A rental firm hires out six-rotor drones to survey, inspection and film crews. It needs one that lifts a heavy camera or scanner, and that stays in service although a different crew flies it every week. Units come back knocked, wet and dusty. A crew must be able to change a damaged arm with its motor on site, and must not be able to fit it where its rotor would turn the wrong way. Arms, payload and packs are changed without tools. The motors must stay dead until the aircraft is closed up and someone outside releases them.

It flies on two of the firm's packs in series (22.8 V, 25 Ah, 207 × 91 × 64 mm, 2.6 kg each). The firm's payloads take six M4 screws on an 80 mm circle.

We have machining, sheet-metal, casting, moulding, composite, printing and electronics suppliers within reach, and our own assembly and test bench.

| Need | Target or limit |
|---|---|
| Volume | 120 a year |
| Payload | 7 kg, up to 280 mm tall below its mounting face |
| Mass ready to fly, no payload | 12 kg |
| Take-off mass, by the operating rules | under 25 kg |
| Hover at 19 kg take-off | 30 min, 1,900 W at 45.6 V |
| Full thrust | at least 1.8 times take-off weight |
| Cruise | 10 m/s |
| Width across turning blades | 2.5 m at most |
| Body packed for the van | within 800 × 800 × 600 mm |
| Landing at full load | 3 g, no lasting bend |
| Weather | showers, −10 to +40 °C |
| Build cost without packs | 6,000 euros |

---

**What the loads come to**

Mass drifts upward, so I size for 21.1 kg at take-off instead of 19. That is 207 N, or 34.5 N a rotor in hover. I ask 69 N of each rotor at full thrust: 6 × 69 = 414 N, twice the weight. A 3 g landing is 621 N, or 310 N a skid. Two packs hold 2 × 22.8 × 25 = 1,140 Wh; 1,900 W for half an hour takes 950 Wh, or 83 %.

**Rotors, arms and body: the main choices**

| Choice | Taken | Alternative | Why it loses |
|---|---|---|---|
| Propeller | 28 inch (711 mm), rotors 775 mm from the centre | 22 inch | Hover power rises by 28/22, to about 2,400 W: some 24 min |
| | | 32 inch | With the same 64 mm tip gap it spans 2.57 m |
| Arms | plug in | fold down at the body | Hinge 411 mm above the floor, arm and pod about 478 mm long: the pod hits the ground |
| Structure | metal frame inside a loose skin | moulded plastic body that carries load | A 42 mm polypropylene stub with a 2 mm wall has about a twelfth of the spar's bending stiffness |
| | | carbon laminate body and arms | Lighter, but moulds and lay-up hours go against the cost aim, and knocks can leave hidden damage |

A 30 inch propeller would also fit and save about 7 % of the power, but its arms would be 50 mm longer and softer. Metal costs mass: 21.1 kg stays well under 25 kg, but the 12 kg target is missed, and that stays open until you answer the question in the last table.

**Carrying a rotor's lift to the middle**

Each arm is a 35 × 0.7 mm tube. Inside the body a 35 × 0.8 mm spar carries on to a slit root block, which two screws pinch shut. Six blocks stand between two 1.5 mm plates, 42 mm apart at mid-thickness, which take the moment as pull and push.

- At the block's face: 69 N × 642 mm = 44 N m, over 718 mm³ = 62 MPa.
- At the spar's 9.5 mm lead holes, top and bottom: 34 N m on the reduced section gives about 70 MPa. Three times that at the hole's edge is still far below the 500 MPa or so of 7075-T6.

The spar's static strength is ample. Fatigue at the lead holes isn't shown, and has to be worked out from the flight loads before release. The arm's stiffness is not ample. I expect about 4 mm of rise at a rotor in hover and a first mode near 19 Hz, both still to be tested.

**An arm that goes in only where it belongs**

A 33 mm nose with 0.04 mm of play carries the bending, 69 N × 414 mm = 29 N m at the joint. A captive M42 × 1.5 collar pulls it home in eight turns by hand. Two pins run in two keyways, 130° apart on clockwise arms and 200° apart on the others, so the wrong arm stops before its contacts meet. An O-ring in the collar's lip drags on the tube against loosening.

**Motor, shaft and propeller seat**

At 115 rpm/V the motor gives 60/(2π × 115) = 0.083 N m/A.

| Each rotor | Needs | Has |
|---|---|---|
| Hover | about 1.1 N m, 13 A | 1.5 N m rated |
| Full thrust, 3,800 rpm | about 2.2 N m | 2.5 N m at the controller's 30 A limit |

The drive is direct, with no reducer. At 10 m/s the propeller also tilts the shaft with about 3.8 N m (estimate). Over bearings 12 mm apart that is 317 N each, well under a 6801's static rating of about 1 kN; its life with the thrust added is to be tested. The cap is shrunk on the shaft, since a glued slip fit would work loose under a moment that reverses every turn.

**Legs that spring**

Fixed legs set the payload's face 326 mm above the floor. Each strut is a bowed 10 × 1.5 mm steel tube. At 3 g, 155 N × 242 mm over 74.6 mm³ = 503 MPa. That is the yield of 7075, so the struts are 42CrMo4 at 50 HRC, which yields at about 1,400 MPa. A yoke joins each left and right strut and keeps their bending out of the skin.

**Payload and packs without tools**

The payload hangs on a three-tab disc, turned 30° into a ring and locked by a sprung pin. One tab is wider, so it enters one way only. Each payload is given its own disc, which stays on it: six M4 screws on the payload's 80 mm circle hold the disc, so a shared one would need a tool at every change. The packs lie side by side on the upper plate, under a canopy held by three captive thumb screws.

**How the pieces are made**

| Pieces | Material | Process | What it asks of the shape |
|---|---|---|---|
| Body skin | polypropylene impact copolymer | rotational moulding, trimmed | 2 mm wall, rounded corners, play where it meets the frame |
| Motor pods | polypropylene impact copolymer | blow moulding | one hollow form, openings milled |
| Canopy | ABS | thermoforming | sloping walls |
| Frame plates, braces | 6061-T6 | laser cut | flat; pressed-in nuts in the plates, tapped edges on the braces |
| Spars, arm tubes, skids | 7075-T6 tube | sawn, drilled | constant section, but for a turned lead-in on the arm tubes |
| Root blocks, yokes, tees | 7075-T6 | milled | inner corners rounded for the cutter |
| Sockets, spigots, collars, carriers, caps | 6061-T6 | turned, then milled or drilled | round about one axis |
| Motor seats | 7075-T6 | turned, milled | no thicker than the tube |
| Struts | 42CrMo4 tube | bent, hardened | one bow radius |
| Payload ring and disc | 6061-T6 | laser cut, milled | steps on one face |
| Motor shafts | stainless steel 303 | turned, milled, ground | round, with two flats |
| Skid caps | EPDM | moulded | one plain bore |

At 120 a year an injection tool for a hollow, one-piece body is hard to pay back; a rotational mould is simpler. The skin floats: its stubs slide on O-rings, and its belly holes leave 1 mm round each spacer, because plastic moves more than metal over 40 K.

Plain polypropylene turns glassy near 0 °C, 10 K above the cold limit, and would crack when knocked in frost. The rubber in the impact copolymer does so only near −50 °C, 40 K below that limit.

Bought: stators, magnet rings, controllers, propellers, bearings, connectors, avionics, the canopy's sensor and magnet, aerials, packs and fasteners.

**Current and signals**

Hover at 21.1 kg draws about 2,200/45.6 = 48 A; all six controllers at their limit draw about 180 A on packs run down to 42 V. The packs give 250 A, but the main plugs are rated for 150 A, and 200 A for a minute, so full thrust is for short bursts. A distribution board feeds each arm through a 40 A fuse. There is no main fuse, because one would stop all six motors at once. Supply and signal leads run inside spar and tube and part at sealed contacts in the coupling. Wherever a lead passes a bare metal hole, as at a spar's mouth or a motor seat, it wears a tough shrink sleeve with a 0.3 mm wall, since a chafed lead can short there and stop a rotor in flight. The seat's holes are 1.3 mm wider than the leads, and the sleeve takes 0.6 mm of that.

A switch in the rear wall cuts the pulses to all controllers until it is pressed. Alone, it could be pressed with the canopy open, so a Hall switch under the hatch's rim senses a 5 × 2 mm magnet on the canopy's frame: over 7 mm the magnet gives about 14 mT, and the sensor needs 5 mT. With the motors stopped, an open canopy makes the signal hub hold them dead until a fresh press with it shut; while they turn, the hub ignores the sensor, so that a fault in it can't stop them in flight. The compass is calibrated with the canopy on.

**Building it and opening it again**

1. The canopy's sensor is bonded under the hatch's rim. The lower plate is built on the bench with blocks and avionics and lowered through the 300 mm hatch.
2. Yokes are screwed on from below; the payload ring is held up from below and drawn tight by four posts, screwed in from above.
3. Spars with their sockets slide in through the stubs; then legs and aerials go on.
4. The upper plate is screwed down, which pinches the spars.
5. Arms, propellers, packs and canopy follow.

A spar comes out the way it went in, the one under the mast once the aerials are off. The distribution board's plugs and fuses are reached through a window in the upper plate.

**Check against the brief**

| Target | Verdict |
|---|---|
| 120 a year | to be tested in the first batch |
| Payload 7 kg | by calculation: 14.1 + 7 = 21.1 kg, half of full thrust; to be tested |
| 280 mm tall payload | met: 326 mm standing; legs and skids sink about 16 mm at 3 g (estimate) |
| 12 kg ready to fly | missed: about 14.1 kg. Carbon can't save the 2.1 kg: spars, arm tubes, skids and frame plates weigh only about 1.4 kg together. Would you take 14.1 kg, and 26 min with 7 kg? |
| Under 25 kg | met: 21.1 kg |
| 30 min, 1,900 W at 19 kg | to be tested: ideal hover power is 1,054 W, so it needs 55 % overall efficiency. That leaves 4.9 kg of payload; with 7 kg expect 26 min |
| Thrust 1.8 times weight | 2.0 by calculation, to be tested |
| Cruise 10 m/s | to be tested |
| 2.5 m across blades | met: 2.26 m |
| Packed body | met: about 725 × 686 × 538 mm, arms off |
| 3 g landing | struts met by calculation, at 503 of about 1,400 MPa; the frame plates, at an estimated 232 of 276 MPa, to be tested |
| Showers, −10 to +40 °C | to be tested, with dust blown through the open motors, and with skin and pods knocked at −10 °C: the rubber in their copolymer turns glassy only about 40 K below that |
| No tools; arms cannot be swapped wrongly | met: collars, thumb screws, straps, plugs and keyed noses for arms and packs; a sprung pin and a 30° turn for payloads, each of which keeps its own disc |
| Motors dead until closed up and released | met only in part. The canopy is sensed by calculation, with 14 mT at a sensor that needs 5 mT; the hub's logic to be tested. The outside switch holds them dead, and a press counts only with the canopy on. The sensor can't tell whether the canopy's three thumb screws are tight, so a press can free the motors with a screw loose. Each catch needs a switch that closes only when its screw is home; until the model has them, the crew must check the screws by hand before the press |
| 6,000 euros | not costed: a priced parts list is needed before release; stock tube, laser-cut plates, moulded skins and bought motor parts serve it |

Weak spots still open: the 19 Hz mode lies below the 45 Hz of hover speed, so run-up passes through it, and the shake there must be worked out, with the rotors balanced more finely if it is too strong; the long canopy bond is strained by heat, so its glue must be chosen to stretch between ABS and aluminium; and water may creep past a stub's joint, which then needs a second seal.

The model that follows is the 14.1 kg drone, not one of 12 kg. We can't release it until you have settled the weight, and we have worked out the spars' fatigue, given each catch its switch and priced the parts.

design.py (build123d, millimetres) builds the pieces and their assembly, and ends with product, the parts list, where each made piece names the folder of its shop programs. Its other words: bodies: what moves as one, the first standing still; joins: how the copies of a body hold; joints: a tree, each at 0 in the pose drawn; after: joints that move first; holds_by: the pair that keeps a setting, or hand, or load; stops: copies that meet at the end of a range; cables: drawn only; order: each copy with the way it comes from, and how far; show: about six seconds of the product at work; comes_out: pulls right out; carries: the load of its use; yearly: how many are made in a year; spec: the ratings, loads, sizes and flows of such a product; drives: what moves each axis; tools: tool points with their payload; balances: it walks, flies, swims or balances. Part 1 of 4:

FILE: design.py
import functools
import math

from build123d import *


# ---- Airframe
ROTOR_R = 775  # centre to rotor axis
ROOT_Z = 387  # height at which the six arm axes meet
DIHEDRAL = 4  # the arms rise toward their tips
ARMS = (300, 240, 180, 120, 60, 0)  # bearings of rotors 1 to 6; the nose is -y, odd rotors turn clockwise
BLADE_ANGLES = (27, 157, 98, 19, 156, 93)
GLUE = 0.3  # on the diameter of a bonded seat
CLEAR = {2: 2.4, 3: 3.4, 4: 4.5}  # clearance holes
CLOSE_HOLE = 3.2  # for an M3 screw that also locates
PITCH = {2: 0.4, 2.5: 0.45, 3: 0.5, 4: 0.7}
CLINCH_HOLE, CLINCH_SHANK, CLINCH_D, CLINCH_H = 4.2, 0.9, 6.3, 1.5  # self-clinching nut M3

# ---- Body shell, about the point where the arm axes meet
# The skin floats on the centre frame, sealed by O-rings: the moulding strays 0.8 mm, and 40 K move a stub's end by 1.5 mm and the belly's holes by 0.6 mm.
SHELL_WALL = 2
RIM_R, RIM_Z = 167, 61
BELLY_R, BELLY_Z = 135, -25
SHELL_ROWS = ((RIM_R, RIM_Z), (181, 46), (193, 28), (198, 12), (198, 0), (193, -10), (175, -19), (BELLY_R, BELLY_Z))  # radius, height
STUB_D, STUB_END = 42, 347  # 3 mm short of the collar
STUB_BORE, STUB_BORE_L, STUB_PLAY = 39, 50, 0.3  # drilled, to slide on the arm's socket
STUB_ROOT, STUB_ROOT_D, STUB_TAPER_END, STUB_BLEND = 150, 53, 318, 24
BEAD_R, BEAD_Z, BEAD_D, BEAD_ARC, BEAD_BLEND = 195, -2, 20, 32, 3  # a raised bead between each two arms
HATCH_D, LIP_R, LIP_H = 300, 154, 4  # a raised lip round the hatch turns rain aside
NOTCH_FROM, NOTCH_TO, NOTCH_W, NOTCH_MOUTH, NOTCH_DEEP = 162, 183, 52, 28, 11  # a closed recess for each of the canopy's catches
NOTCH_CORNER, NOTCH_BLEND, NOTCH_DRAFT = 3, 2, 3
SOCKET_PIN_AT, SOCKET_PIN_ANGLES, SOCKET_PIN = 329, (30, 150, 210, 330), 2.5
SOCKET_PIN_ROOM = 8  # the skin stands clear of these screws' heads
PANEL_AT, PANEL_LEAN, PANEL_PITCH = (90, 186, 37), 34, 22  # bearing, radius and height of a flat in the rear wall, for safety switch and status lamp
FLOOR_Z = BELLY_Z + SHELL_WALL
LEAD_AT, LEAD_D = (76, 0), 6  # where the payload lead leaves the belly
GLAND_PITCH, GLAND_HOLE = 1.5, 12.2  # M12 x 1.5
BREATHER_AT, BREATHER_AF, BREATHER_H, BREATHER_L = (-76, 0), 16, 6, 10  # lets the barometer feel the outside air
BREATHER_BORE, BREATHER_CAP, BREATHER_PORT = 6, 1.5, 2  # its open way: a bore, and a port at each flat
DATA_PLACE, DATA_NOSE = (330, 120), 11  # bearing and radius of the payload's M12 data socket
JACK_PLACE, JACK_HOLE, JACK_AF, JACK_HEX, JACK_L, JACK_BARREL, AERIAL_L = (30, 125), 6.5, 8, 2, 11, 6, 55  # the control link's SMA jack and aerial
SEAL_BORE, SEAL_CORD, SEAL_SQUEEZED, BELLY_HOLE = 13, 2.5, 2, 12  # an O-ring round each spacer that passes the belly
PLUG_AT, PLUG_LEAN, PLUG_SIZE = (137, 0, -160), 20, (20, 10, 28)  # XT90 housing

# ---- Canopy, about the middle of its lower edge
CANOPY_WALL, CANOPY_DEBURR = 1.3, 0.3
CANOPY_H, CANOPY_TOP_R, CANOPY_CROWN, CANOPY_EDGE = 53, 119, 30, 4
RIDGE_X, FACET_X, FACET_Z, FACET_FALL = 82, 109, 15, 4
CANOPY_SLOPE = (RIM_R - CANOPY_TOP_R) / CANOPY_H
GASKET_T, GASKET_SQUEEZED, GASKET_D = 3, 2, 322
FRAME_BORE, FRAME_T, FRAME_TAB = 312, 1.5, (27, 30)  # a flat ring under the edge keeps the canopy round; it has a tab over each notch
FRAME_BREAK = 0.3  # chamfer on both faces of its outline and bore: it is handled at each battery change
FRAME_Z = RIM_Z + GASKET_SQUEEZED
CANOPY_Z = FRAME_Z + FRAME_T + GLUE / 2
CATCHES = (270, 30, 150)  # bearings
SENSOR_AT, SENSOR_SIZE, MAGNET_SIZE = (135, 159), (6, 14, 5), (5, 2)  # bearing and radius of a Hall switch under the hatch's rim, and of its magnet on the canopy's frame
CATCH_R, CATCH_D, CATCH_T, CATCH_BASE_D, CATCH_BASE_H = 173, 14, 8, 9, 4
CATCH_NECK, CATCH_STUD, CATCH_PLAIN, CATCH_PLAY, CATCH_FLOAT = 6, 10, 2, 0.4, 1.5  # it floats both ways in a radial slot
E_CLIP_GROOVE, E_CLIP_SLOT, E_CLIP_D, E_CLIP_T, E_CLIP_GAP, E_CLIP_Z = 5, 0.8, 11, 0.7, 4.1, 5  # DIN 6799 5, on the neck
RIVET_NUT_HOLE, RIVET_NUT_HEAD, RIVET_NUT_HT, RIVET_NUT_L, RIVET_NUT_THREAD = 6, 9, 1, 13, (-10.5, -5.5)  # M4, closed end

# ---- Arm coupling, along the arm's axis
SOCKET_AT, COLLAR_D, COLLAR_FROM, COLLAR_L, COLLAR_LIP = 349, 48, 350, 22, 5
COLLAR_RIBS, FLUTE_FIRST, FLUTE_D, FLUTE_DEEP, FLUTE_L = 18, 10, 5, 0.8, 17
COLLAR_THREAD, COLLAR_PITCH, COLLAR_THREAD_L = 42, 1.5, 13  # M42 x 1.5
RELIEF_D, RELIEF_FROM, RELIEF_TO = 39.6, 1, 5
DRAG_BORE, DRAG_CORD, DRAG_GROOVE_D, DRAG_AT = 34.5, 1.5, 37.4, 19.5  # an O-ring in the collar's lip grips the tube over all its turns
COLLAR_MOUTH_D, COLLAR_MOUTH = 42.2, 2
NOSE_D, NOSE_L, NOSE_PLAY = 33, 23, 0.04  # H7/f7
FLANGE_D, FLANGE_T = 39.4, 5
SOCKET_SEAT, SOCKET_TAIL, SOCKET_WAIST = -13.5, 38, (36.5, -12, -4)  # the waist: diameter, from, to
SKIN_SEAL_BORE, SKIN_SEAL_CORD, SKIN_SEAL_AT, SKIN_GROOVE_D = 36.5, 1.5, -34, 36.7  # the stub slides on this O-ring
SPIGOT_TAIL, SPIGOT_BORE, SPIGOT_BACK_D = 30, 28.5, 30
NOSE_BORE, NOSE_BORE_TO = 24.5, -6.5  # leaves 1 mm of wall under the keyways
ORING_BORE, ORING_CORD, ORING_AT, GROOVE_D, GROOVE_W = 30, 1.5, -4.5, 30.6, 2
# Two pins in each socket run in two keyways of the nose, from 14.5 mm out; the contacts meet at 6.5 mm.
KEY_ANGLES = {"CW": (90, 220), "CCW": (90, 290)}  # unlike gaps: an arm enters only a socket of its own hand, and only upright
KEY_D, KEY_L, KEY_AT, KEY_TIP_R, KEY_SEAT = 3, 5, 3, 14.5, 3.05
KEYWAY_W, KEYWAY_L, KEYWAY_FLOOR_R, KEYWAY_LEAD = 3.1, 15, 13.25, 1.5
CONTACT_D, CONTACT_L, CONTACT_RIM_D, CONTACT_RIM_T, CONTACT_WALL = 18, 14, 28, 1.5, 3
CONTACT_PEG, CONTACT_PEG_R, CONTACT_PEG_HOLE = 2, 11.2, 2.05  # clocks each block to the keys
CONTACT_SCREWS, CONTACT_SINK_D = ((-CONTACT_PEG_R, 0), (CONTACT_PEG_R, 0)), 4.6  # two M2 from the front: a worn block comes out with its leads
CONTACT_PINS = ((-4.5, 0, 3.5, 7), (4.5, 0, 3.5, 7), (-2, 5.5, 1.5, 5), (2, 5.5, 1.5, 5))  # x, y, diameter, length: supply, return, signal pair
TUBE_D, TUBE_WALL = 35, 0.7
TUBE_LEAD, TUBE_LEAD_ANGLE, TUBE_LEAD_BLEND, TUBE_LEAD_NOSE = 1.3, 15, 2, 0.1  # lead-in for the drag ring with both edges rounded, ISO 3601-2; it lies under the collar's lip
TUBE_FROM, TUBE_TO, TUBE_PIN_AT, POD_PIN_AT = COLLAR_FROM + COLLAR_L - COLLAR_LIP, 726, 388, 713
SPIGOT_AT = SOCKET_AT + COLLAR_THREAD_L
COLLAR_TRAVEL = SPIGOT_AT - COLLAR_FROM
WEEP_D, WEEP_AT = 2, TUBE_FROM + SPIGOT_TAIL + 2  # lets condensate out at the tube's low end

# ---- Motor pod, about the point where the arm's axis meets the rotor's
POD_WALL = 2
POD_TOP, POD_BOTTOM, POD_RIM_R, POD_FLOOR_R = 28, -36, 47, 40
POD_ROWS = ((POD_RIM_R, POD_TOP), (49.5, 14), (50.5, -1), (50, -18), (48.5, -29), (45, -34.5), (POD_FLOOR_R, POD_BOTTOM))
POD_Z, POD_AT = ROTOR_R * math.tan(math.radians(DIHEDRAL)), ROTOR_R / math.cos(math.radians(DIHEDRAL))
POD_MOUTH_D, POD_MOUTH = 91, 10  # milled, to stand 2 mm clear of the rotor
SLEEVE_D, SLEEVE_L, SLEEVE_BLEND = 38.5, 86, 6
SLEEVE_BORE = TUBE_D + 0.15  # drilled
POD_WINDOW, POD_WINDOW_R, POD_WINDOW_AT = (78, 66), 26, -5  # under the controller: air in, rain out, and the way to screws and plugs
SEAT_TOP, SEAT_T, SEAT_RIB, SEAT_FROM, SEAT_CORNER, SEAT_HOLE = 2, 3, (10, 9), -47.5, 3, 6  # the tongue under the motor
SEAT_PLUG, SEAT_BORE, SEAT_OVER = 20, 29.5, 69  # its plug in the tube, and its turned length beyond
SEAT_UNDER = SEAT_TOP - SEAT_T - SEAT_RIB[1]
LEAD_WAYS = ((-10.5, -0.5, 3.5), (10.5, -0.5, 3.5), (9, -7, 2.5))  # x, y and diameter of each lead where it leaves the tube
TUBE_BUNG_D, TUBE_BUNG_T, LEAD_ROOM = SEAT_BORE + 1, 3, 1.3  # the bung holds each lead clear of its wider hole in the seat
ESC_AT, ESC_SIZE, ESC_PLATE, ESC_SCREWS = -12, (42, 34, 13), (60, 16, 4), 52
ESC_SUPPLY_X, ESC_SIGNAL_X, ESC_PHASES = 12, 0, (-8, 0, 8)  # sockets in its sides and its end

# ---- Motor 8108, about the middle of its base
MOTOR_PCD, MOTOR_H = 36, 30  # four M4 in the base
BEARING_BORE, BEARING_D, BEARING_W, BEARING_SPLIT = 12, 21, 5, (14.9, 15.3)  # 6801
BEARINGS_Z, BEARING_SEAT, BEARING_SHOULDER, SHIM_T = (4, 16), 20.99, 18.5, 1  # seats K7, journal ground k5, clearance C3; the spacer between the inner rings is matched to the shoulder
PAD_D, PAD_H, LEDGE_D, WEB_Z, CARRIER_HUB_D, CARRIER_RING_D = 44, 2.5, 59, 5, 25, 53
VENT_R, VENT_W, VENT_ARC = 19.5, 10, 30
STATOR_BORE, STATOR_D, STACK_Z, STACK_H, SLOTS = 56, 81, 9, 8, 36
BACK_IRON, TOOTH_W, SHOE_T, SHOE_W, COIL_W, COIL_END = 2.5, 2.4, 1.2, 5.4, 5, 3
BELL_D, BELL_WALL, BELL_Z, BELL_TOP, POLES, MAGNET_W, AIR_GAP = 87, 1, 8, 21, 42, 4.6, 0.4
CAP_BOSS_D, CAP_RIM_Z, CAP_SPIGOT, CAP_INNER_D = 30, 24.5, 2.5, 82
CAP_UNDER = BEARINGS_Z[1] + BEARING_W + SHIM_T
SPOKES, SPOKE_W, WINDOW_IN, WINDOW_OUT, WINDOW_CORNER = 6, 6, 17, 39.5, 3.5
SHAFT_END, SHAFT_HEAD_D, SHAFT_HEAD_T, SHAFT_FLATS, SHAFT_BORE, SHAFT_BORE_L = 1, 14.6, 2, 12.6, 9, 24
CAP_PRESS, CAP_LEAD = 0.03, 0.3  # the cap is shrunk on the shaft, H6/u5, and passes it the propeller's tilting moment
HEAD_PLAY, HEAD_CORNER = 0.1, 2.5
CLIP_GROOVE, CLIP_SLOT, CLIP_T, CLIP_LUG, CLIP_B, CLIP_GAP = 11.5, 1.1, 1, 3.3, 1.8, 3.3  # DIN 471 for 12 mm
CLIP_Z = BEARINGS_Z[0] - SHIM_T - CLIP_T

# ---- Propeller, 28 x 8.4 inch, about the middle of the hub's underside
HUB_D, HUB_T, HUB_PCD, HUB_PILOT = 32, 7, 20, 4  # four M3 on a 20 mm circle
DISC_D, DISC_T = 28, 2
BLADE_ROWS = (  # radius, leading edge ahead of the blade's axis, its height, chord, angle, thickness
    (9, 12, 3.5, 24, 0, 6), (28, 14, 4.5, 28, 4, 6), (48, 17, 6, 36, 11, 5.5), (72, 21, 7, 55, 18, 5),
    (100, 22, 7.5, 65, 18.5, 4.6), (140, 21, 7.5, 61, 15, 4), (190, 19, 7.5, 53, 11.5, 3.4), (245, 16, 7.5, 43, 9, 2.8),
    (300, 13, 7.5, 33, 7.5, 2.2), (338, 10, 7.5, 25, 7, 1.8), (355.5, 6, 7, 15, 6.5, 1.2))

# ---- Landing gear: it springs back from a drop of 10 cm at 19 kg, and of 8 cm at 21 kg
SKID_X, SKID_D, SKID_WALL, SKID_L = 335, 16, 1.2, 676
FOOT_D, FOOT_L, FOOT_END, FOOT_GRIP = 28, 24, 5, 0.4  # at 21 kg the skid sags 3.3 mm of the 4.5 under its tees
SKID_Z = FOOT_D / 2
STRUT_Y, STRUT_D, STRUT_WALL = 84, 10, 1.5
STRUT_LEAN, STRUT_BEND, STRUT_R = 10, 66, 304  # from upright at the skid; angle and radius of the bow
STRUT_LOW, STRUT_HIGH, STRUT_FOOT, STRUT_BOLT = 92, 28, 10, 10  # straights; foot above the skid's axis; bolt from the head
STRUT_SLOPE = 90 - STRUT_LEAN - STRUT_BEND
TEE_D, TEE_L, TEE_BOSS_D, TEE_BOSS_H = 19, 40, 14, 34
TEE_SADDLE, TEE_SADDLE_H, TEE_BLEND, TEE_ROOT = 17, 12, 5.5, 1  # a square seat under the boss
TEE_PIN_L, BOSS_PIN_AT = 18, 17  # one pin through barrel and skid, one through boss and strut
YOKE_ARM, YOKE_REACH = 60, 32  # a yoke's screws stand in pairs so far apart, under the axes of two slanting arms
YOKE_X = STRUT_Y / math.tan(math.radians(YOKE_ARM))
YOKE_EAR_W, YOKE_EAR_T, YOKE_EAR_BLEND, YOKE_FLAT = 11, 10, 4.5, 71  # the ears for the outer screws take the legs' fore-and-aft moment
YOKE_W, YOKE_WALL, YOKE_CORNER, YOKE_PLAY, YOKE_POINT = 15, 3, 5.5, 0.15, 3  # under the belly
YOKE_BRIDGE, YOKE_PAD = (64, 11), (82, 16.5)  # width and depth of its waist, and of the pads for its screws
LEAD_IN = 0.5  # chamfer of a bore or an end that is put together

# ---- Antenna mast, square to the left stub
MAST_ARM, MAST_AT = 180, 282
CLAMP_W, CLAMP_R, CLAMP_TOP, CLAMP_FLAT, CLAMP_EAR, CLAMP_EAR_T, CLAMP_GAP, CLAMP_CORNER = 30, 25.5, 33, 22, 35, 6, 1, 4.5
CLAMP_SCREWS = (62, 16)  # across and along the stub
CLAMP_KEY_AT, CLAMP_KEY_L, CLAMP_KEY_DEEP = -11, 6, 4  # a pin keys the upper half to the stub
MAST_D, MAST_FOOT_D, MAST_FOOT_H, MAST_H, MAST_BORE = 16, 20, 12, 60, 9
MAST_PILOT, MAST_PLAY, MAST_STUD, MAST_SCREW_AT = 13, 0.05, 9, 4  # a plain pilot and a cross screw at each end set the compass's heading
BUNG_D, BUNG_L, BUNG_OUT, BUNG_HOLE, AERIAL_LEAD = 10.4, 6.5, 0.4, 9.5, 3  # the holes in stub and spar pass a plug, then squeeze a split seal on to its lead
HEAD_D, HEAD_H, HEAD_RIM_Z, HEAD_NECK = 98, 30, 12, 8
WHIP_D, WHIP_L, WHIP_BASE_H = 9.5, 146, 13
WHIP_THREAD, WHIP_PITCH, WHIP_STUD = 12, 1, 8  # M12 x 1
SMA_THREAD, SMA_PITCH, SMA_L = 6.35, 0.706, 6  # SMA, 1/4-36

# ---- Centre frame: six spars run from the arm sockets to six root blocks between deck and centre board
# A rotor gives 0.13 mm a newton, 4 mm in hover; the arms' lowest mode is near 19 Hz.
SPAR_WALL, SPAR_FROM, SPAR_PIN_AT = 0.8, 96, 101
SPAR_TO = SOCKET_AT + SOCKET_SEAT - CONTACT_WALL
DOG_D, DOG_L, DOG_SCREW_L, PIN_PLAY = 2, 1.5, 5, 0.1  # ISO 4028 M3 x 5: it clocks a spar, and keeps it in its block
SPACER_H, SPACER_NECK_D, SPACER_FLANGE, SPACER_PILOT, SPACER_UP, SPACER_DOWN, PILOT_HOLE = 7, 10, 18.5, 7, 1.4, 2.5, 7.1
DECK_D, DECK_T = 272, 1.5
DECK_Z = BELLY_Z + SPACER_H
DECK_TOP = DECK_Z + DECK_T
BLOCK, BLOCK_WALLS, BLOCK_CHEEK, BLOCK_CORNER = (40, 47, 40.5), (10.5, 8), 2, 5.5  # along the arm, across it and high; its inner and outer wall, and cheeks
BLOCK_SCREWS, BLOCK_TAPPED = (YOKE_REACH, 41), 8
BLOCK_BORE, SLIT_Z, SLIT_W = TUBE_D + 0.1, 24, 1  # slit on one side, and pinched shut by the centre board's two screws there
ARCH_AT, ARCH_W, ARCH_H = 12, 9, 7  # lighten the block between its feet
BLOCK_AT = math.hypot(YOKE_X, STRUT_Y) + BLOCK_SCREWS[0] / 2
BLOCK_CROWN_R, BLOCK_CROWN_Z, BLOCK_BLEND, BLOCK_MOUTH, BLOCK_LEAD = 20, 25, 4.5, 31, (0.7, 30)  # the lead-in: depth and angle
BOARD_D, BOARD_T, BOARD_NOTCH = 280, 1.5, 30
BOARD_Z = DECK_TOP + BLOCK[2]
BOARD_TOP = BOARD_Z + BOARD_T
BRACE_Y, BRACE_SPAN, BRACE_T, BRACE_POST, BRACE_BAR, BRACE_BLEND, BRACE_EAR = 129.5, 82, 5, 6, 4, 1.5, 12  # one between each two blocks that carry a yoke
POST_AF, POST_HEX, POST_D, POST_H, POST_STUD, POST_TAPPED = 11, 10, 7, BLOCK[2], 17, 8
POST_FLANGE_D, POST_FLANGE_T = 10.8, 2.5  # 52 mm2 on the deck
DECK_WINDOWS = ((0, 0, 88, 92), (0, -88, 22, 46), (0, 90, 18, 40))  # x, y, width, length
BLOCK_OPENING = (12, 34)  # in the deck, under each block
BOARD_WINDOW, BOARD_CORNER = (122, 80), 12  # over the distribution board's plugs and fuses
WINDOW_R, NUT_ROOM, JACK_ROOM = 5, 23, 12

# ---- Inside the body
PACK, PACK_GAP = (91, 207, 64), 2  # within the 95 x 215 x 70 battery space
PACK_X = (PACK[0] + PACK_GAP) / 2
PAD_SIZE, PAD_Y, PAD_HOLE = (180, 26, 5), 55, 9
STRAP_Y, STRAP_W, STRAP_T, STRAP_SLOT = 35, 20, 1.5, (4, 22)
STRAP_X = PACK_X + PACK[0] / 2  # inner face of a strap
PACK_Z = BOARD_TOP + PAD_SIZE[2]
STOP, STOP_T, STOP_SCREWS = (64, 15, 20), 2, (44, 9)  # an angle at each end of the packs: length, foot, height
STOP_PAD, STOP_SQUEEZE = 3, 0.5  # foam on each angle, against the packs' ends
STOP_Y = PACK[1] / 2 + STOP_PAD - STOP_SQUEEZE
MAINS, MAIN_BODY, MAIN_FLANGE, MAIN_SCREWS, MAIN_POLES = ((-112, -50), (112, -50)), (28, 14, 16), (45, 16, 4), 37, 14
MAIN_NOSE, MAIN_PIN, MAIN_PLUG_H, MAIN_LEAD, MAIN_BEND = (25, 11, 11), 7, 16, 6, 19
PDB, PDB_T, PDB_CORNER, PDB_SCREWS, PDB_HOLE = (120, 84), 1.6, 4, (108, 72), 3.2
STANDOFF_H = 8
PDB_Z = DECK_Z + STANDOFF_H
PDB_MAIN, PDB_MAIN_H = (36, -33), 10  # M6 terminals of 250 A for the main leads' ring lugs: plus at -x, minus at +x
PDB_PINS, PDB_PIN_PITCH, PDB_PIN_HOLE = 5, 2.54, 1.5  # each is pressed in, with five rows of five pins
PDB_FUSE_X, PDB_PEG_HOLE = 38.5, 2.4  # a pegged fuse holder for each arm
PDB_ARM_X, PDB_ARM_Y, PDB_PAIR, PDB_ARM_H = 54, 18, 7.2, 24  # an XT60 socket for each arm, along both sides; heights are with the plug in
PDB_AUX_X, PDB_AUX_Y, PDB_PLUG_H = (-21, -7, 7, 21), 36, 10  # fused outputs: 5 V A, 5 V B, radio, 12 V
PDB_SENSE = (17, -33)  # plug for the current and voltage readings
# On its four gel mounts the flight controller swings at 13 Hz sideways and 25 Hz up and down; the blades pass at 67 Hz and more.
DAMPER_D, DAMPER_H, DAMPER_STUD, DAMPER_TAPPED = 8, 10, 4, 4
DAMPER_WAIST, DAMPER_GEL = 5, (0.7, 5.7)  # the gel lies between these heights
UNIT_FOOT, UNIT_WELL = 4.5, 6.5  # each cased unit is screwed down from above, through wells in its case
CONTROLLER, CONTROLLER_AT, CONTROLLER_SCREWS = (70, 46, 15), (90, 90), (54, 32)  # size; bearing and radius of its place between two blocks
RADIO, RADIO_AT, RADIO_SCREWS, RADIO_FAN = (74, 50, 17), (270, 88), (60, 36), 34
HUB, HUB_AT = (42, 50, 12), (150, 100)
CONVERTER, CONVERTER_AT = (42, 50, 14), (30, 96)
SUPPLY, SUPPLIES_AT = (32, 46, 11), ((210, 91), (210, 124))
RECEIVER, RECEIVER_AT = (26, 46, 10), (330, 90)
UNIT_SCREWS = 32  # two screws along a small unit

# ---- Payload bayonet, about the middle of the belly
PAYLOAD_SQUARE = 100  # four M4 on a square
RING_D, RING_T, RING_EAR_D, RING_POCKET, BACK_T = 131, 10, 14, 3.6, 1.5
RING_PLAY, TRACK_PLAY, RING_SLOTS, RING_SLOT = 0.4, 0.1, (42, 168, 285), (56, 7, 34)  # at the entry and in the track; lightening slots: radius, width, arc
PLATE_D, PLATE_T, TAB_R, BAYONET_TURN = 92, 4, 60, 30
TAB_T, TAB_FROM, TAB_STOCK = 3.5, 45, 0.4  # the tabs are milled to thickness from this radius on, and at their ends
TABS = {90: 32, 210: 20, 330: 20}  # bearing and arc: the wide tab fits only its own entry
RAMPS, RAMP_ANGLE = {90: (3.5, 51), 210: (1.5, 47), 330: (1.5, 47)}, 30  # depth and inner radius: each tab's edge leads into its track, and the wide one pushes the lock pin back
PLATE_HOLE, PLATE_PCD, PLATE_WINDOW = 16, 80, (17, 34, 7)  # six M4 for the payload; windows from, to, and the spoke between
STAND_AF, STAND_H, STAND_TAPPED, SINK_D = 7, 30, 10, 9.2  # standoffs bring the payload's face below the lock's knob
LOCK_ANGLE, LOCK_R, LOCK_THREAD, LOCK_PITCH, LOCK_THREAD_L, LOCK_PIN, LOCK_HOLE, LOCK_TRAVEL = 90, 54, 8, 1, 5, 4, 4.15, 4
LOCK_AF, LOCK_HEX, LOCK_KNOB, LOCK_KNOB_H = 10, 4, 16, 10
LOCK_OVERRUN = 0.4  # degrees: the tracks end past the locked place, so the pin drops home before a tab meets its stop
RING_Z = BELLY_Z - BACK_T

# ---- Safety switch and status lamp, M12 x 1
PANEL_D, PANEL_THREAD_PITCH, BEZEL_D, BEZEL_H, PANEL_NUT = 12, 1, 14, 1.5, (14, 3)
SWITCH_THREAD_L, SWITCH_L, SWITCH_TAB, BUTTON_D, BUTTON_H, BUTTON_OUT, BUTTON_TRAVEL = 12, 18, (0.5, 2.2, 5), 9, 2.8, 0.3, 1.5
LAMP_L, LENS_D, LENS_H = 24, 8, 1.5

# ---- Cable gland M12 x 1.5
CABLE_GLAND_D = 12  # entry thread, major diameter
CABLE_GLAND_TL = 8  # length of the entry thread, from the hexagon
CABLE_GLAND_RING = 1  # sealing ring under the hexagon, squeezed
CABLE_GLAND_S = 15  # spanner size of body and dome nut
CABLE_GLAND_H = 21  # height above the panel, tightened
CABLE_GLAND_HEX = 5.0  # top of the body's hexagon above the panel
CABLE_GLAND_NECK = 12.4  # neck inside the dome nut
CABLE_GLAND_SEAL = 9.8  # outside of the seal
CABLE_GLAND_CMAX = 7  # thickest cable
CABLE_GLAND_NS = 18  # spanner size of the locknut
CABLE_GLAND_NT = 5  # thickness of the locknut
CABLE_GLAND_PANEL = 2  # panel between sealing ring and locknut, as drawn

CMIN, CMAX = (Align.CENTER, Align.CENTER, Align.MIN), (Align.CENTER, Align.CENTER, Align.MAX)
UP, DOWN = (0, 0, 1), (0, 0, -1)


def polar(r, angle):
    return r * math.cos(math.radians(angle)), r * math.sin(math.radians(angle))


def corners(size, at=(0, 0)):
    return [(at[0] + sx * size[0] / 2, at[1] + sy * size[1] / 2) for sx in (-1, 1) for sy in (-1, 1)]


def bolt_circle(pcd, count=4, first=45):
    return [polar(pcd / 2, first + 360 * k / count) for k in range(count)]


def turned(*rows):
    """A half section through (diameter, height) rows, to revolve about Z."""
    with BuildSketch(Plane.XZ) as section:
        Polygon(*[(d / 2, z) for d, z in rows], align=None)
    return section.sketch


def groove(inner, outer, low, high):
    return turned((inner, low), (outer, low), (outer, high), (inner, high))


def inset(rows, tangents, wall, steps):
    """Points that lie a wall inside the smooth outline through rows."""
    line = Edge.make_spline([Vector(*p) for p in rows], [Vector(*t) for t in tangents])
    spots = [(line @ (k / steps), line % (k / steps)) for k in range(steps + 1)]
    return [(p.X + wall * t.Y, p.Y - wall * t.X) for p, t in spots]


def along(bearing, distance=0):
    """A place on an arm's axis: z points outward and y up."""
    return Rot(0, 0, bearing) * Rot(0, -DIHEDRAL, 0) * Location(Plane.YZ.offset(distance))


def radial(angle, radius, z=0):
    """A place on a round face about Z, with its own z pointing out of the face."""
    return Rot(0, 0, angle) * Pos(radius, 0, z) * Rot(0, 90, 0)


def spot(bearing, radius):
    """A place on a level face, with its own x pointing outward."""
    return Rot(0, 0, bearing) * Pos(radius, 0)


def plan(place, points):
    return [(p.X, p.Y) for p in ((place * Pos(x, y)).position for x, y in points)]


def stub_d(distance):
    return STUB_D + (STUB_ROOT_D - STUB_D) * (STUB_TAPER_END - distance) / (STUB_TAPER_END - STUB_ROOT)


def windows(inner, outer, spoke, count, corner):
    """Round-cornered windows between spokes, the first spoke along +x."""
    with BuildSketch() as cut:
        Circle(outer)
        Circle(inner, mode=Mode.SUBTRACT)
        with PolarLocations(outer / 2 + 1, count):
            Rectangle(outer + 2, spoke, mode=Mode.SUBTRACT)
        fillet(cut.vertices(), corner)
    return cut.sketch


def sector(radius, start, end):
    with BuildSketch() as fan:
        with BuildLine():
            arc = CenterArc((0, 0), radius, start, end - start)
            Polyline(arc @ 1, (0, 0), arc @ 0)
        make_face()
    return fan.sketch


# ======== Body


def notch_outline(play=0):
    """Plan of the floor of a catch's notch, on the +x side."""
    with BuildSketch() as notch:
        Polygon((NOTCH_FROM, -NOTCH_W / 2), (NOTCH_TO, -NOTCH_MOUTH / 2), (NOTCH_TO, NOTCH_MOUTH / 2), (NOTCH_FROM, NOTCH_W / 2), align=None)
        fillet(notch.vertices(), NOTCH_CORNER)
        if play:
            offset(amount=-play)
    return notch.sketch


PANEL = spot(*PANEL_AT[:2]) * Pos(0, 0, PANEL_AT[2]) * Rot(0, 90 - PANEL_LEAN, 0)


@functools.cache
def shell_skin(wall, stub_end):
    """The body's outer form, or with a wall the room inside it."""
    side = inset(SHELL_ROWS, ((1, -1), (-1, 0)), wall, 40)
    stub = turned((0, STUB_ROOT), (STUB_ROOT_D - 2 * wall, STUB_ROOT), (STUB_D - 2 * wall, STUB_TAPER_END), (STUB_D - 2 * wall, stub_end), (0, stub_end))
    arc = BEAD_ARC - 2 * math.degrees(wall / BEAD_R)
    with BuildPart() as bead:
        with BuildSketch(Plane.XZ.rotated((0, 0, -arc / 2))):
            with Locations(Pos(BEAD_R, BEAD_Z) * Rot(0, 0, 180)):
                Circle(BEAD_D / 2 - wall)
        revolve(axis=Axis.Z, revolution_arc=arc)
        fillet(bead.faces().filter_by(GeomType.PLANE).edges(), BEAD_D / 2 - wall - 1)
    with BuildPart() as notch:
        with BuildSketch(Plane.XY.offset(RIM_Z - NOTCH_DEEP - wall)):
            add(notch_outline(-wall))
        extrude(amount=2 * NOTCH_DEEP, taper=-NOTCH_DRAFT)
        fillet(notch.faces().sort_by(Axis.Z)[0].edges(), NOTCH_BLEND + wall)
    with BuildPart() as skin:
        with BuildSketch(Plane.XZ.rotated((0, 0, 30))):
            with BuildLine():
                Spline(*side)
                Polyline(side[-1], (0, BELLY_Z + wall), (0, side[0][1]), side[0])
            make_face()
        revolve(axis=Axis.Z)
        split(bisect_by=Plane(PANEL).offset(-wall), keep=Keep.BOTTOM)
        if wall:
            split(bisect_by=Plane.XY.offset(RIM_Z - wall), keep=Keep.BOTTOM)
        with Locations(*[along(a) * Rot(0, 0, 20) for a in ARMS]):
            add(Solid.revolve(stub.face(), 360, Axis.Z))
        fillet(skin.edges(Select.NEW), STUB_BLEND + wall)
        with PolarLocations(0, len(ARMS), start_angle=30):
            add(bead.part)
        fillet(skin.edges(Select.NEW), BEAD_BLEND + wall)
        with Locations(*[Rot(0, 0, a) for a in CATCHES]):
            add(notch.part, mode=Mode.SUBTRACT)
        low, high = RIM_Z - wall - 1, RIM_Z + LIP_H - wall
        revolve(turned((0, low), (2 * (LIP_R - wall) + 0.5, low), (2 * (LIP_R - wall), high), (0, high)), Axis.Z)
        if wall:
            fillet(skin.edges(Select.NEW), wall)
    return skin.part


YOKE_EAR = Vector(YOKE_X, 0) + Vector(*polar(YOKE_REACH, YOKE_ARM))
YOKE_INNER, YOKE_OUTER = [(s * YOKE_X, 0) for s in (-1, 1)], [(s * YOKE_EAR.X, YOKE_EAR.Y) for s in (-1, 1)]  # screws, in a yoke
YOKE_PLACES = [Rot(0, 0, a) * Pos(0, STRUT_Y) for a in (180, 0)]
YOKE_HOLES, EAR_HOLES = ([p for place in YOKE_PLACES for p in plan(place, pair)] for pair in (YOKE_INNER, YOKE_OUTER))
PAYLOAD_HOLES = corners((PAYLOAD_SQUARE, PAYLOAD_SQUARE))
BELLY_HOLES = (*YOKE_HOLES, *EAR_HOLES, *PAYLOAD_HOLES)
DATA_AT, JACK_AT = polar(*DATA_PLACE[::-1]), polar(*JACK_PLACE[::-1])
BELLY_BORES = ((BELLY_HOLE, BELLY_HOLES), (GLAND_HOLE, (LEAD_AT, BREATHER_AT, DATA_AT)), (JACK_HOLE, (JACK_AT,)))
CATCH_SEATS = [spot(a, CATCH_R) * Pos(0, 0, RIM_Z - NOTCH_DEEP) for a in CATCHES]
CLAMP_KEY = along(MAST_ARM, MAST_AT + CLAMP_KEY_AT) * radial(90, stub_d(MAST_AT + CLAMP_KEY_AT) / 2)
SOCKET_PINS = [along(a, SOCKET_PIN_AT) * radial(b, STUB_D / 2) for a in ARMS for b in SOCKET_PIN_ANGLES]
MAST_WAYS = [along(MAST_ARM, MAST_AT) * radial(b, stub_d(MAST_AT) / 2) for b in (90, 270)]
PANEL_SEATS = [PANEL * Pos(0, s * PANEL_PITCH / 2) for s in (-1, 1)]
WALL_BORES = ((SOCKET_PIN_ROOM, SOCKET_PINS), (BUNG_HOLE, MAST_WAYS), (KEY_SEAT, [CLAMP_KEY]), (RIVET_NUT_HOLE, CATCH_SEATS), (GLAND_HOLE, PANEL_SEATS))


def make_body_shell():
    with BuildPart() as shell:
        add(shell_skin(0, STUB_END))
        add(shell_skin(SHELL_WALL, STUB_END + 1), mode=Mode.SUBTRACT)
        with Locations((0, 0, RIM_Z + LIP_H)):
            Hole(HATCH_D / 2, LIP_H)
        with Locations(*[along(a, STUB_END) for a in ARMS]):
            CounterSinkHole(STUB_BORE / 2, STUB_BORE / 2 + LEAD_IN, STUB_BORE_L, 90)
        with BuildSketch(Plane.XY.offset(BELLY_Z - 1)):
            for d, spots in BELLY_BORES:
                with Locations(*spots):
                    Circle(d / 2)
        extrude(amount=SHELL_WALL + 2, mode=Mode.SUBTRACT)
        for d, places in WALL_BORES:
            with Locations(*places):
                Hole(d / 2, 2 * SHELL_WALL)
    return shell.part


@functools.cache
def canopy_skin(wall, skirt=0):
    """The canopy's outer form, or with a wall the room under it; the skirt carries it on below the edge."""
    below, lean = 20, (FACET_X - RIDGE_X) / (CANOPY_H - FACET_Z)
    with BuildPart() as skin:
        with BuildSketch(Plane.YZ) as dome:
            Polygon((-RIM_R - below * CANOPY_SLOPE, -below), (RIM_R + below * CANOPY_SLOPE, -below), (CANOPY_TOP_R, CANOPY_H), (-CANOPY_TOP_R, CANOPY_H), align=None)
            fillet(dome.vertices().group_by(Axis.Y)[-1], CANOPY_CROWN)
            if wall:
                offset(amount=-wall, kind=Kind.INTERSECTION)
            split(bisect_by=Plane.YZ)
        revolve(axis=Axis.Z)
        with BuildSketch(Plane.XZ) as scoop:  # the ridge's flank and the low facet beside it
            Polygon((RIDGE_X - 10 * lean, CANOPY_H + 10), (FACET_X, FACET_Z), (RIM_R + 10, FACET_Z - FACET_FALL), (RIM_R + 10, CANOPY_H + 10), align=None)
            fillet(scoop.vertices().sort_by(Axis.X)[1], CANOPY_EDGE)
            if wall:
                offset(amount=wall, kind=Kind.INTERSECTION)
            mirror(about=Plane.YZ)
        extrude(amount=RIM_R + 30, both=True, mode=Mode.SUBTRACT)
        fillet(skin.edges(Select.NEW), CANOPY_EDGE - wall)
        split(bisect_by=Plane.XY.offset(-skirt))
    return skin.part


def make_canopy():
    with BuildPart() as canopy:
        add(canopy_skin(0))
        add(canopy_skin(CANOPY_WALL, 1), mode=Mode.SUBTRACT)
        Cylinder(RIM_R - CANOPY_DEBURR, 4 * CANOPY_H, mode=Mode.INTERSECT)  # the trimmed edge is left blunt
    return canopy.part


def frame_blank():
    with BuildSketch() as blank:
        Circle(RIM_R)
        with Locations(*[spot(a, RIM_R) for a in CATCHES]):
            RectangleRounded(*FRAME_TAB, WINDOW_R)
        Circle(FRAME_BORE / 2, mode=Mode.SUBTRACT)
        with Locations(*[spot(a, CATCH_R) for a in CATCHES]):
            SlotCenterToCenter(2 * CATCH_FLOAT, CATCH_NECK + CATCH_PLAY, mode=Mode.SUBTRACT)
    return blank.sketch


def make_canopy_frame():
    """The canopy is bonded on it with a fillet all round; it sits round the hatch's lip, and the gasket is stuck under it."""
    with BuildPart() as frame:
        extrude(frame_blank(), amount=FRAME_T, dir=UP)
        rims = [wire for face in frame.faces().filter_by(Plane.XY) for wire in face.wires().sort_by(SortBy.LENGTH)[-2:]]
        chamfer([edge for wire in rims for edge in wire.edges()], FRAME_BREAK)
    return frame.part


CATCH_SHOULDER = NOTCH_DEEP - RIVET_NUT_HT + GASKET_SQUEEZED + FRAME_T
CATCH_KNOB, CATCH_TOP = CATCH_SHOULDER + CATCH_BASE_H, CATCH_SHOULDER + CATCH_BASE_H + CATCH_T
CATCH_LOWER = ((3, -CATCH_STUD), (4, 0.5 - CATCH_STUD), (4, 0), (CATCH_NECK, 0), (CATCH_NECK, CATCH_SHOULDER), (CATCH_BASE_D, CATCH_SHOULDER),
               (CATCH_BASE_D, CATCH_KNOB), (CATCH_D - 1, CATCH_KNOB), (CATCH_D, CATCH_KNOB + 0.5))
CATCH_UPPER = ((CATCH_D, CATCH_TOP - 0.8), (CATCH_D - 1.6, CATCH_TOP))


def make_canopy_catch():
    """A knurled thumb screw that stands on a tab of the frame. Its neck bottoms on the rivet nut, which sets the gasket's squeeze; an E-clip under the tab keeps it captive."""
    with BuildPart() as catch:
        revolve(turned((0, -CATCH_STUD), *CATCH_LOWER, *CATCH_UPPER, (0, CATCH_TOP)), Axis.Z)
        revolve(groove(E_CLIP_GROOVE, CATCH_D, E_CLIP_Z, E_CLIP_Z + E_CLIP_SLOT), Axis.Z, mode=Mode.SUBTRACT)
    return catch.part


def make_canopy_gasket():
    with BuildPart() as gasket:
        with BuildSketch():
            Circle(GASKET_D / 2)
            Circle(FRAME_BORE / 2, mode=Mode.SUBTRACT)
        extrude(amount=GASKET_T)
    return gasket.part


def make_canopy_sensor():
    """Its sensing face lies on z = 0, against the underside of the hatch's rim."""
    with BuildPart() as sensor:
        Box(*SENSOR_SIZE, align=CMAX)
    return sensor.part


def make_canopy_magnet():
    with BuildPart() as magnet:
        Cylinder(MAGNET_SIZE[0] / 2, MAGNET_SIZE[1], align=CMIN)
    return magnet.part


# ======== Centre frame

UNIT_PAIR = [(0, s * UNIT_SCREWS / 2) for s in (-1, 1)]
DAMPERS = plan(spot(*CONTROLLER_AT), corners(CONTROLLER_SCREWS))
UNIT_HOLES = (*plan(spot(*RADIO_AT), corners(RADIO_SCREWS)), *(p for at in (HUB_AT, CONVERTER_AT, *SUPPLIES_AT, RECEIVER_AT) for p in plan(spot(*at), UNIT_PAIR)))
MAIN_HOLES = [(x, y + s * MAIN_SCREWS / 2) for x, y in MAINS for s in (-1, 1)]
STOP_PAIR = [(s * STOP_SCREWS[0] / 2, STOP_SCREWS[1]) for s in (-1, 1)]
STOPS = [Rot(0, 0, a) * Pos(0, STOP_Y) for a in (0, 180)]
STOP_HOLES = [p for stop in STOPS for p in plan(stop, STOP_PAIR)]
DECK_NUTS, BOARD_NUTS = (*DAMPERS, *UNIT_HOLES), (*STOP_HOLES, *MAIN_HOLES)
BRACES = [Rot(0, 0, a) * Pos(0, BRACE_Y) for a in (0, 180)]
BRACE_SCREWS = [Pos(s * BRACE_SPAN / 2, y, BRACE_T / 2) * Rot(turn, 0, 0) for s in (-1, 1) for y, turn in ((0, 90), (BLOCK[2], -90))]  # in a brace
BLOCK_PLAIN, BLOCK_PINCH = corners(BLOCK_SCREWS)[0::2], corners(BLOCK_SCREWS)[1::2]  # a block's screws on its whole side, and on its slit one
PLAIN_HOLES = [*(p for a in ARMS for p in plan(spot(a, BLOCK_AT), BLOCK_PLAIN)), *corners((BRACE_SPAN, 2 * BRACE_Y))]
PINCH_HOLES = [p for a in ARMS for p in plan(spot(a, BLOCK_AT), BLOCK_PINCH)]
FRAME_HOLES = [*PLAIN_HOLES, *PINCH_HOLES]
STRAP_SLOTS = corners((2 * STRAP_X + STRAP_T, 2 * STRAP_Y))
SPAR_AXIS = Pos(-BLOCK_AT, 0, -DECK_TOP) * along(0)  # as it lies in a root block
BLOCK_FRONT = (BLOCK_AT + BLOCK[0] / 2) / math.cos(math.radians(DIHEDRAL))  # where that axis leaves the block
BLOCK_DOG = SPAR_AXIS * radial(90, TUBE_D / 2 + DOG_SCREW_L, SPAR_PIN_AT)  # over the crown
SLIT_FROM = BLOCK_MOUTH / 2 - 1


def block_outline(arches=True):
    """End view of a root block, y up from the deck; its crown rises through a notch of the centre board."""
    with BuildSketch() as end:
        Rectangle(*BLOCK[1:], align=(Align.CENTER, Align.MIN))
        with Locations((0, BLOCK_CROWN_Z)):
            Circle(BLOCK_CROWN_R)
        fillet(end.vertices().filter_by(lambda v: v.Y > BLOCK[2] - 0.01 and 1 < abs(v.X) < BLOCK_CROWN_R), BLOCK_BLEND)
        if arches:
            with Locations((-ARCH_AT, 0), (ARCH_AT, 0)):
                SlotOverall(2 * ARCH_H, ARCH_W, rotation=90, mode=Mode.SUBTRACT)
    return end.sketch


def block_window():
    with BuildSketch() as window:
        with Locations(((BLOCK_WALLS[0] - BLOCK_WALLS[1]) / 2, 0)):
            RectangleRounded(BLOCK[0] - sum(BLOCK_WALLS), BLOCK[1] - 2 * BLOCK_CHEEK, BLOCK_CORNER)
    return window.sketch


def make_root_block():
    """Its two walls clamp a spar; its cheeks turn the spar's moment into a pull in the deck and a push in the centre board."""
    with BuildPart() as block:
        with BuildSketch(Plane.YZ):
            add(block_outline())
        extrude(amount=BLOCK[0] / 2, both=True)
        extrude(block_window(), amount=2 * BLOCK[2], dir=UP, mode=Mode.SUBTRACT)
        with Locations(SPAR_AXIS * Pos(0, 0, SPAR_FROM)):
            Cylinder(BLOCK_BORE / 2, 2 * BLOCK[0], align=CMIN, mode=Mode.SUBTRACT)
            Cylinder(BLOCK_MOUTH / 2, BLOCK[0], mode=Mode.SUBTRACT)
        with Locations(SPAR_AXIS * Pos(0, 0, BLOCK_FRONT - BLOCK_LEAD[0])):
            Cone(BLOCK_BORE / 2, BLOCK_BORE / 2 + 3 * math.tan(math.radians(BLOCK_LEAD[1])), 3, align=CMIN, mode=Mode.SUBTRACT)
        with Locations((0, SLIT_FROM, SLIT_Z)):
            Box(BLOCK[0], BLOCK[1] / 2, SLIT_W, align=(Align.CENTER, Align.MIN, Align.MIN), mode=Mode.SUBTRACT)
        with Locations(*corners(BLOCK_SCREWS), *[(x, y, BLOCK[2]) for x, y in BLOCK_PLAIN], *[(x, y, SLIT_Z) for x, y in BLOCK_PINCH], BLOCK_DOG):
            Hole(3 / 2, BLOCK_TAPPED)
        with Locations(*[(x, y, BLOCK[2]) for x, y in BLOCK_PINCH]):
            Hole(CLOSE_HOLE / 2, BLOCK[2] - SLIT_Z)
        with Locations((-YOKE_REACH / 2, 0), (YOKE_REACH / 2, 0)):
            Hole(4 / 2, BLOCK_TAPPED + 1)  # for a leg yoke
    return block.part


SPAR_HOLES = ((DOG_D + PIN_PLAY, radial(90, TUBE_D / 2, SPAR_PIN_AT - SPAR_FROM)),  # for the root block's set screw
              *((SOCKET_PIN + PIN_PLAY, radial(a, TUBE_D / 2, SOCKET_PIN_AT - SPAR_FROM)) for a in SOCKET_PIN_ANGLES),  # for the socket's screws
              *((BUNG_HOLE, radial(a, TUBE_D / 2, MAST_AT - SPAR_FROM)) for a in (90, 270)))  # ways for aerial leads

def make_arm_spar():
    with BuildPart() as spar:
        with BuildSketch():
            Circle(TUBE_D / 2)
            Circle(TUBE_D / 2 - SPAR_WALL, mode=Mode.SUBTRACT)
        extrude(amount=SPAR_TO - SPAR_FROM)
        for d, place in SPAR_HOLES:
            with Locations(place):
                Hole(d / 2, 3)
    return spar.part


def brace_outline():
    """Side view, y up from the deck: two posts and a diagonal."""
    rise = BLOCK[2] - 2 * BRACE_BAR
    with BuildSketch() as side:
        with Locations((0, BLOCK[2] / 2)):
            with GridLocations(BRACE_SPAN, 0, 2, 1):
                Rectangle(BRACE_POST, BLOCK[2])
            Rectangle(math.hypot(BRACE_SPAN, rise), BRACE_BAR, rotation=math.degrees(math.atan2(rise, BRACE_SPAN)))
        fillet(side.vertices().filter_by(lambda v: 0.1 < v.Y < BLOCK[2] - 0.1), BRACE_BLEND)
    return side.sketch


def make_frame_brace():
    """With deck and centre board as its chords it is a truss, which carries the shear between a yoke's two blocks when one skid lands first."""
    with BuildPart() as brace:
        extrude(brace_outline(), amount=BRACE_T, dir=UP)
        with Locations(*BRACE_SCREWS):
            Hole(3 / 2, BLOCK_TAPPED)
    return brace.part


def make_avionics_deck():
    with BuildPart() as deck:
        with BuildSketch():
            Circle(DECK_D / 2)
            with Locations(*BRACES):
                RectangleRounded(BRACE_SPAN + BRACE_EAR, BRACE_EAR, WINDOW_R)
            with Locations(*[spot(a, BLOCK_AT) for a in ARMS]):
                RectangleRounded(*BLOCK_OPENING, WINDOW_R, mode=Mode.SUBTRACT)
            for x, y, width, length in DECK_WINDOWS:
                with Locations((x, y)):
                    RectangleRounded(width, length, WINDOW_R, mode=Mode.SUBTRACT)
            for d, spots in ((NUT_ROOM, (LEAD_AT, BREATHER_AT, DATA_AT)), (JACK_ROOM, (JACK_AT,)), (PILOT_HOLE, BELLY_HOLES),
                             (CLOSE_HOLE, FRAME_HOLES), (CLINCH_HOLE, (*DECK_NUTS, *corners(PDB_SCREWS)))):
                with Locations(*spots):
                    Circle(d / 2, mode=Mode.SUBTRACT)
        extrude(amount=DECK_T)
    return deck.part


def make_centre_board():
    with BuildPart() as board:
        with BuildSketch() as plate:
            Circle(BOARD_D / 2)
            with Locations(*[spot(a, BLOCK_AT - BLOCK[0] / 2 - 1) for a in ARMS]):
                RectangleRounded(2 * BLOCK[0], BOARD_NOTCH, 2, align=(Align.MIN, Align.CENTER), mode=Mode.SUBTRACT)
            fillet([v for v in plate.vertices() if abs(math.hypot(v.X, v.Y) - BOARD_D / 2) < 0.01], 2)
            RectangleRounded(*BOARD_WINDOW, BOARD_CORNER, mode=Mode.SUBTRACT)
            with Locations(*STRAP_SLOTS):
                RectangleRounded(*STRAP_SLOT, 1.5, mode=Mode.SUBTRACT)
            with Locations(*MAINS):
                RectangleRounded(MAIN_BODY[1] + 0.6, MAIN_BODY[0] + 0.6, 2, mode=Mode.SUBTRACT)
            for d, spots in ((CLEAR[4], PAYLOAD_HOLES), (CLOSE_HOLE, FRAME_HOLES), (CLINCH_HOLE, BOARD_NUTS)):
                with Locations(*spots):
                    Circle(d / 2, mode=Mode.SUBTRACT)
        extrude(amount=BOARD_T)
    return board.part


SPACER_NECK = SHELL_WALL + SEAL_SQUEEZED
SPACER_STEP = SPACER_NECK - 0.7 * SEAL_SQUEEZED  # the O-ring's seat stands clear of the belly
SPACER_LOWER = ((SPACER_PILOT - 0.6, -SPACER_DOWN), (SPACER_PILOT, 0.3 - SPACER_DOWN), (SPACER_PILOT, 0), (SPACER_NECK_D - 0.6, 0), (SPACER_NECK_D, 0.3), (SPACER_NECK_D, SPACER_STEP),
                (SEAL_BORE, SPACER_STEP), (SEAL_BORE, SPACER_NECK), (SPACER_FLANGE, SPACER_NECK))
SPACER_UPPER = ((SPACER_FLANGE, SPACER_NECK + 1), (SEAL_BORE, SPACER_H), (SPACER_PILOT, SPACER_H), (SPACER_PILOT, SPACER_H + SPACER_UP - 0.3), (SPACER_PILOT - 0.6, SPACER_H + SPACER_UP))


def make_deck_spacer():
    """Bonded in the deck, it passes the belly with 1 mm to spare and pilots a yoke or the bayonet: the screw clamps metal only, and the flange squeezes an O-ring on the belly."""
    with BuildPart() as spacer:
        revolve(turned((0, -SPACER_DOWN), *SPACER_LOWER, *SPACER_UPPER, (0, SPACER_H + SPACER_UP)), Axis.Z)
        Hole(CLEAR[4] / 2)
    return spacer.part


POST_FOOT = ((3, -POST_STUD), (4, LEAD_IN - POST_STUD), (4, 0), (POST_FLANGE_D, 0), (POST_FLANGE_D, POST_FLANGE_T))


def make_deck_post():
    """Its stud and flange draw deck, spacer and bayonet together; its top is screwed to the centre board, so that both plates carry the payload."""
    with BuildPart() as post:
        revolve(turned((0, -POST_STUD), *POST_FOOT, (POST_D, POST_FLANGE_T), (POST_D, POST_H), (0, POST_H)), Axis.Z)
        with BuildSketch(Plane.XY.offset(POST_H)):
            RegularPolygon(POST_AF / 2, 6, major_radius=False)
        extrude(amount=-POST_HEX)
        with Locations((0, 0, POST_H)):
            Hole(4 / 2, POST_TAPPED)
    return post.part


def make_battery_pad():
    with BuildPart() as pad:
        with BuildSketch():
            RectangleRounded(*PAD_SIZE[:2], WINDOW_R)
            with Locations(*[(x, y - PAD_Y) for x, y in PAYLOAD_HOLES if y > 0]):
                Circle(PAD_HOLE / 2, mode=Mode.SUBTRACT)
        extrude(amount=PAD_SIZE[2])
    return pad.part


def make_pack_stop():
    with BuildPart() as stop:
        with BuildSketch(Plane.YZ):
            Polygon((0, 0), (STOP[1], 0), (STOP[1], STOP_T), (STOP_T, STOP_T), (STOP_T, STOP[2]), (0, STOP[2]), align=None)
        extrude(amount=STOP[0] / 2, both=True)
        with Locations(*STOP_PAIR):
            Hole(CLEAR[3] / 2)
    return stop.part


def make_stop_pad():
    with BuildPart() as pad:
        Box(STOP[0], STOP[2], STOP_PAD, align=(Align.CENTER, Align.MIN, Align.MIN))
    return pad.part


def make_distribution_board():
    with BuildPart() as board:
        with BuildSketch():
            RectangleRounded(*PDB, PDB_CORNER)
            with Locations(*corners(PDB_SCREWS)):
                Circle(PDB_HOLE / 2, mode=Mode.SUBTRACT)
            with Locations(*[(s * PDB_MAIN[0], PDB_MAIN[1]) for s in (-1, 1)]):
                with GridLocations(PDB_PIN_PITCH, PDB_PIN_PITCH, PDB_PINS, PDB_PINS):
                    Circle(PDB_PIN_HOLE / 2, mode=Mode.SUBTRACT)
            with GridLocations(2 * PDB_FUSE_X, PDB_ARM_Y, 2, 3):
                Circle(PDB_PEG_HOLE / 2, mode=Mode.SUBTRACT)
        extrude(amount=PDB_T)
    return board.part


# ======== Payload bayonet


def bayonet_outline(start, end, play, corner, stock=0):
    """The round opening or plate, with a lobe at each tab whose edges are turned on by start and end degrees."""
    with BuildSketch() as outline:
        Circle(PLATE_D / 2 + play)
        for tab, arc in TABS.items():
            add(sector(TAB_R + play + stock, tab - arc / 2 + start, tab + arc / 2 + end))
        fillet([v for v in outline.vertices() if math.hypot(v.X, v.Y) > TAB_R - 1], corner)
    return outline.sketch


def ring_outline():
    with BuildSketch() as outline:
        Circle(RING_D / 2)
        with Locations(*PAYLOAD_HOLES):
            Circle(RING_EAR_D / 2)
        fillet(outline.vertices(Select.LAST).filter_by(lambda v: abs(math.hypot(v.X, v.Y) - RING_D / 2) < 0.01), 6)
    return outline.sketch


RING_TRACK = (-LOCK_OVERRUN, BAYONET_TURN, TRACK_PLAY, 2.5)
RING_ENTRY = (BAYONET_TURN - RING_PLAY, BAYONET_TURN + RING_PLAY, RING_PLAY, 2.5)
RING_PILOT = SPACER_DOWN - BACK_T + 0.3
PLATE_HOLES = bolt_circle(PLATE_PCD, 6, 0)
RAMP_EDGES = [(tab - arc / 2, *RAMPS[tab]) for tab, arc in TABS.items()]  # bearing, depth, inner radius


def ring_blank():
    radius, width, arc = RING_SLOT
    with BuildSketch() as blank:
        add(ring_outline())
        add(bayonet_outline(*RING_ENTRY), mode=Mode.SUBTRACT)
        for angle in RING_SLOTS:
            SlotArc(Edge.make_circle(radius, start_angle=angle - arc / 2, end_angle=angle + arc / 2), width, mode=Mode.SUBTRACT)
    return blank.sketch


def make_bayonet_ring():
    with BuildPart() as ring:
        extrude(ring_blank(), amount=RING_T, dir=DOWN)
        extrude(bayonet_outline(*RING_TRACK), amount=-RING_POCKET, mode=Mode.SUBTRACT)
        with Locations(*PAYLOAD_HOLES):
            CounterBoreHole(4 / 2, PILOT_HOLE / 2, RING_PILOT)
        with Locations(polar(LOCK_R, LOCK_ANGLE)):
            Hole(LOCK_THREAD / 2)
    return ring.part


def make_bayonet_back():
    """The roof of the tracks: the tabs run between it and the ring with 0.1 mm of play."""
    with BuildPart() as back:
        with BuildSketch():
            add(ring_outline())
            Circle(PLATE_D / 2 + 2, mode=Mode.SUBTRACT)
            with Locations(*PAYLOAD_HOLES):
                Circle(PILOT_HOLE / 2, mode=Mode.SUBTRACT)
        extrude(amount=BACK_T)
    return back.part


def plate_blank():
    with BuildSketch() as blank:
        add(bayonet_outline(0, 0, 0, 4, TAB_STOCK))
        add(windows(*PLATE_WINDOW, 6, 3), mode=Mode.SUBTRACT)
        Circle(PLATE_HOLE / 2, mode=Mode.SUBTRACT)
    return blank.sketch


def make_payload_plate():
    with BuildPart() as plate:
        extrude(plate_blank(), amount=PLATE_T, dir=UP)
        Cylinder(TAB_R, PLATE_T, align=CMIN, mode=Mode.INTERSECT)
        revolve(groove(2 * TAB_FROM, RING_D, 0, PLATE_T - TAB_T), Axis.Z, mode=Mode.SUBTRACT)
        with Locations(*[(x, y, PLATE_T) for x, y in PLATE_HOLES]):
            CounterSinkHole(CLEAR[4] / 2, SINK_D / 2, counter_sink_angle=90)
        with Locations(polar(LOCK_R, LOCK_ANGLE)):
            Hole(LOCK_HOLE / 2)
        for edge, deep, start in RAMP_EDGES:
            wide = deep / math.tan(math.radians(RAMP_ANGLE))
            with BuildSketch(Plane(spot(edge, start) * Location(Plane.YZ))):
                Polygon((-wide, 0), (wide, 0), (0, deep), align=None)
            extrude(amount=TAB_R - start + 1, mode=Mode.SUBTRACT)
            with Locations(spot(edge, start) * Rot(0, 0, 180)):
                Cone(wide, 0, deep, align=CMIN, mode=Mode.SUBTRACT)
    return plate.part


def make_lock_body():
    with BuildPart() as body:
        Cylinder(LOCK_THREAD / 2, LOCK_THREAD_L, align=CMAX)
        with BuildSketch():
            RegularPolygon(LOCK_AF / 2, 6, major_radius=False)
        extrude(amount=LOCK_HEX)
        Hole(LOCK_PIN / 2 + 0.03)
    return body.part


def make_lock_pin():
    tip, low = -LOCK_THREAD_L - LOCK_TRAVEL, LOCK_HEX + 0.3
    with BuildPart() as pin:
        revolve(turned((0, tip), (LOCK_PIN - 0.6, tip), (LOCK_PIN, tip + 0.3), (LOCK_PIN, low), (LOCK_AF, low), (LOCK_AF, low + 3),
                       (LOCK_KNOB, low + 6), (LOCK_KNOB, low + LOCK_KNOB_H - 1.5), (LOCK_KNOB - 5, low + LOCK_KNOB_H), (0, low + LOCK_KNOB_H)), Axis.Z)
    return pin.part


# ======== Arm coupling

SOCKET_D, SOCKET_BORE, SPIGOT_D = STUB_BORE - STUB_PLAY, TUBE_D + GLUE, TUBE_D - 2 * TUBE_WALL - GLUE
SOCKET_WEB, SPIGOT_WEB, CONTACT_BORE = SOCKET_SEAT - CONTACT_WALL, CONTACT_WALL - NOSE_L, CONTACT_D + 0.1
SOCKET_REAR = ((SOCKET_D - 1, -SOCKET_TAIL), (SOCKET_D, LEAD_IN - SOCKET_TAIL), (SOCKET_D, RELIEF_FROM))
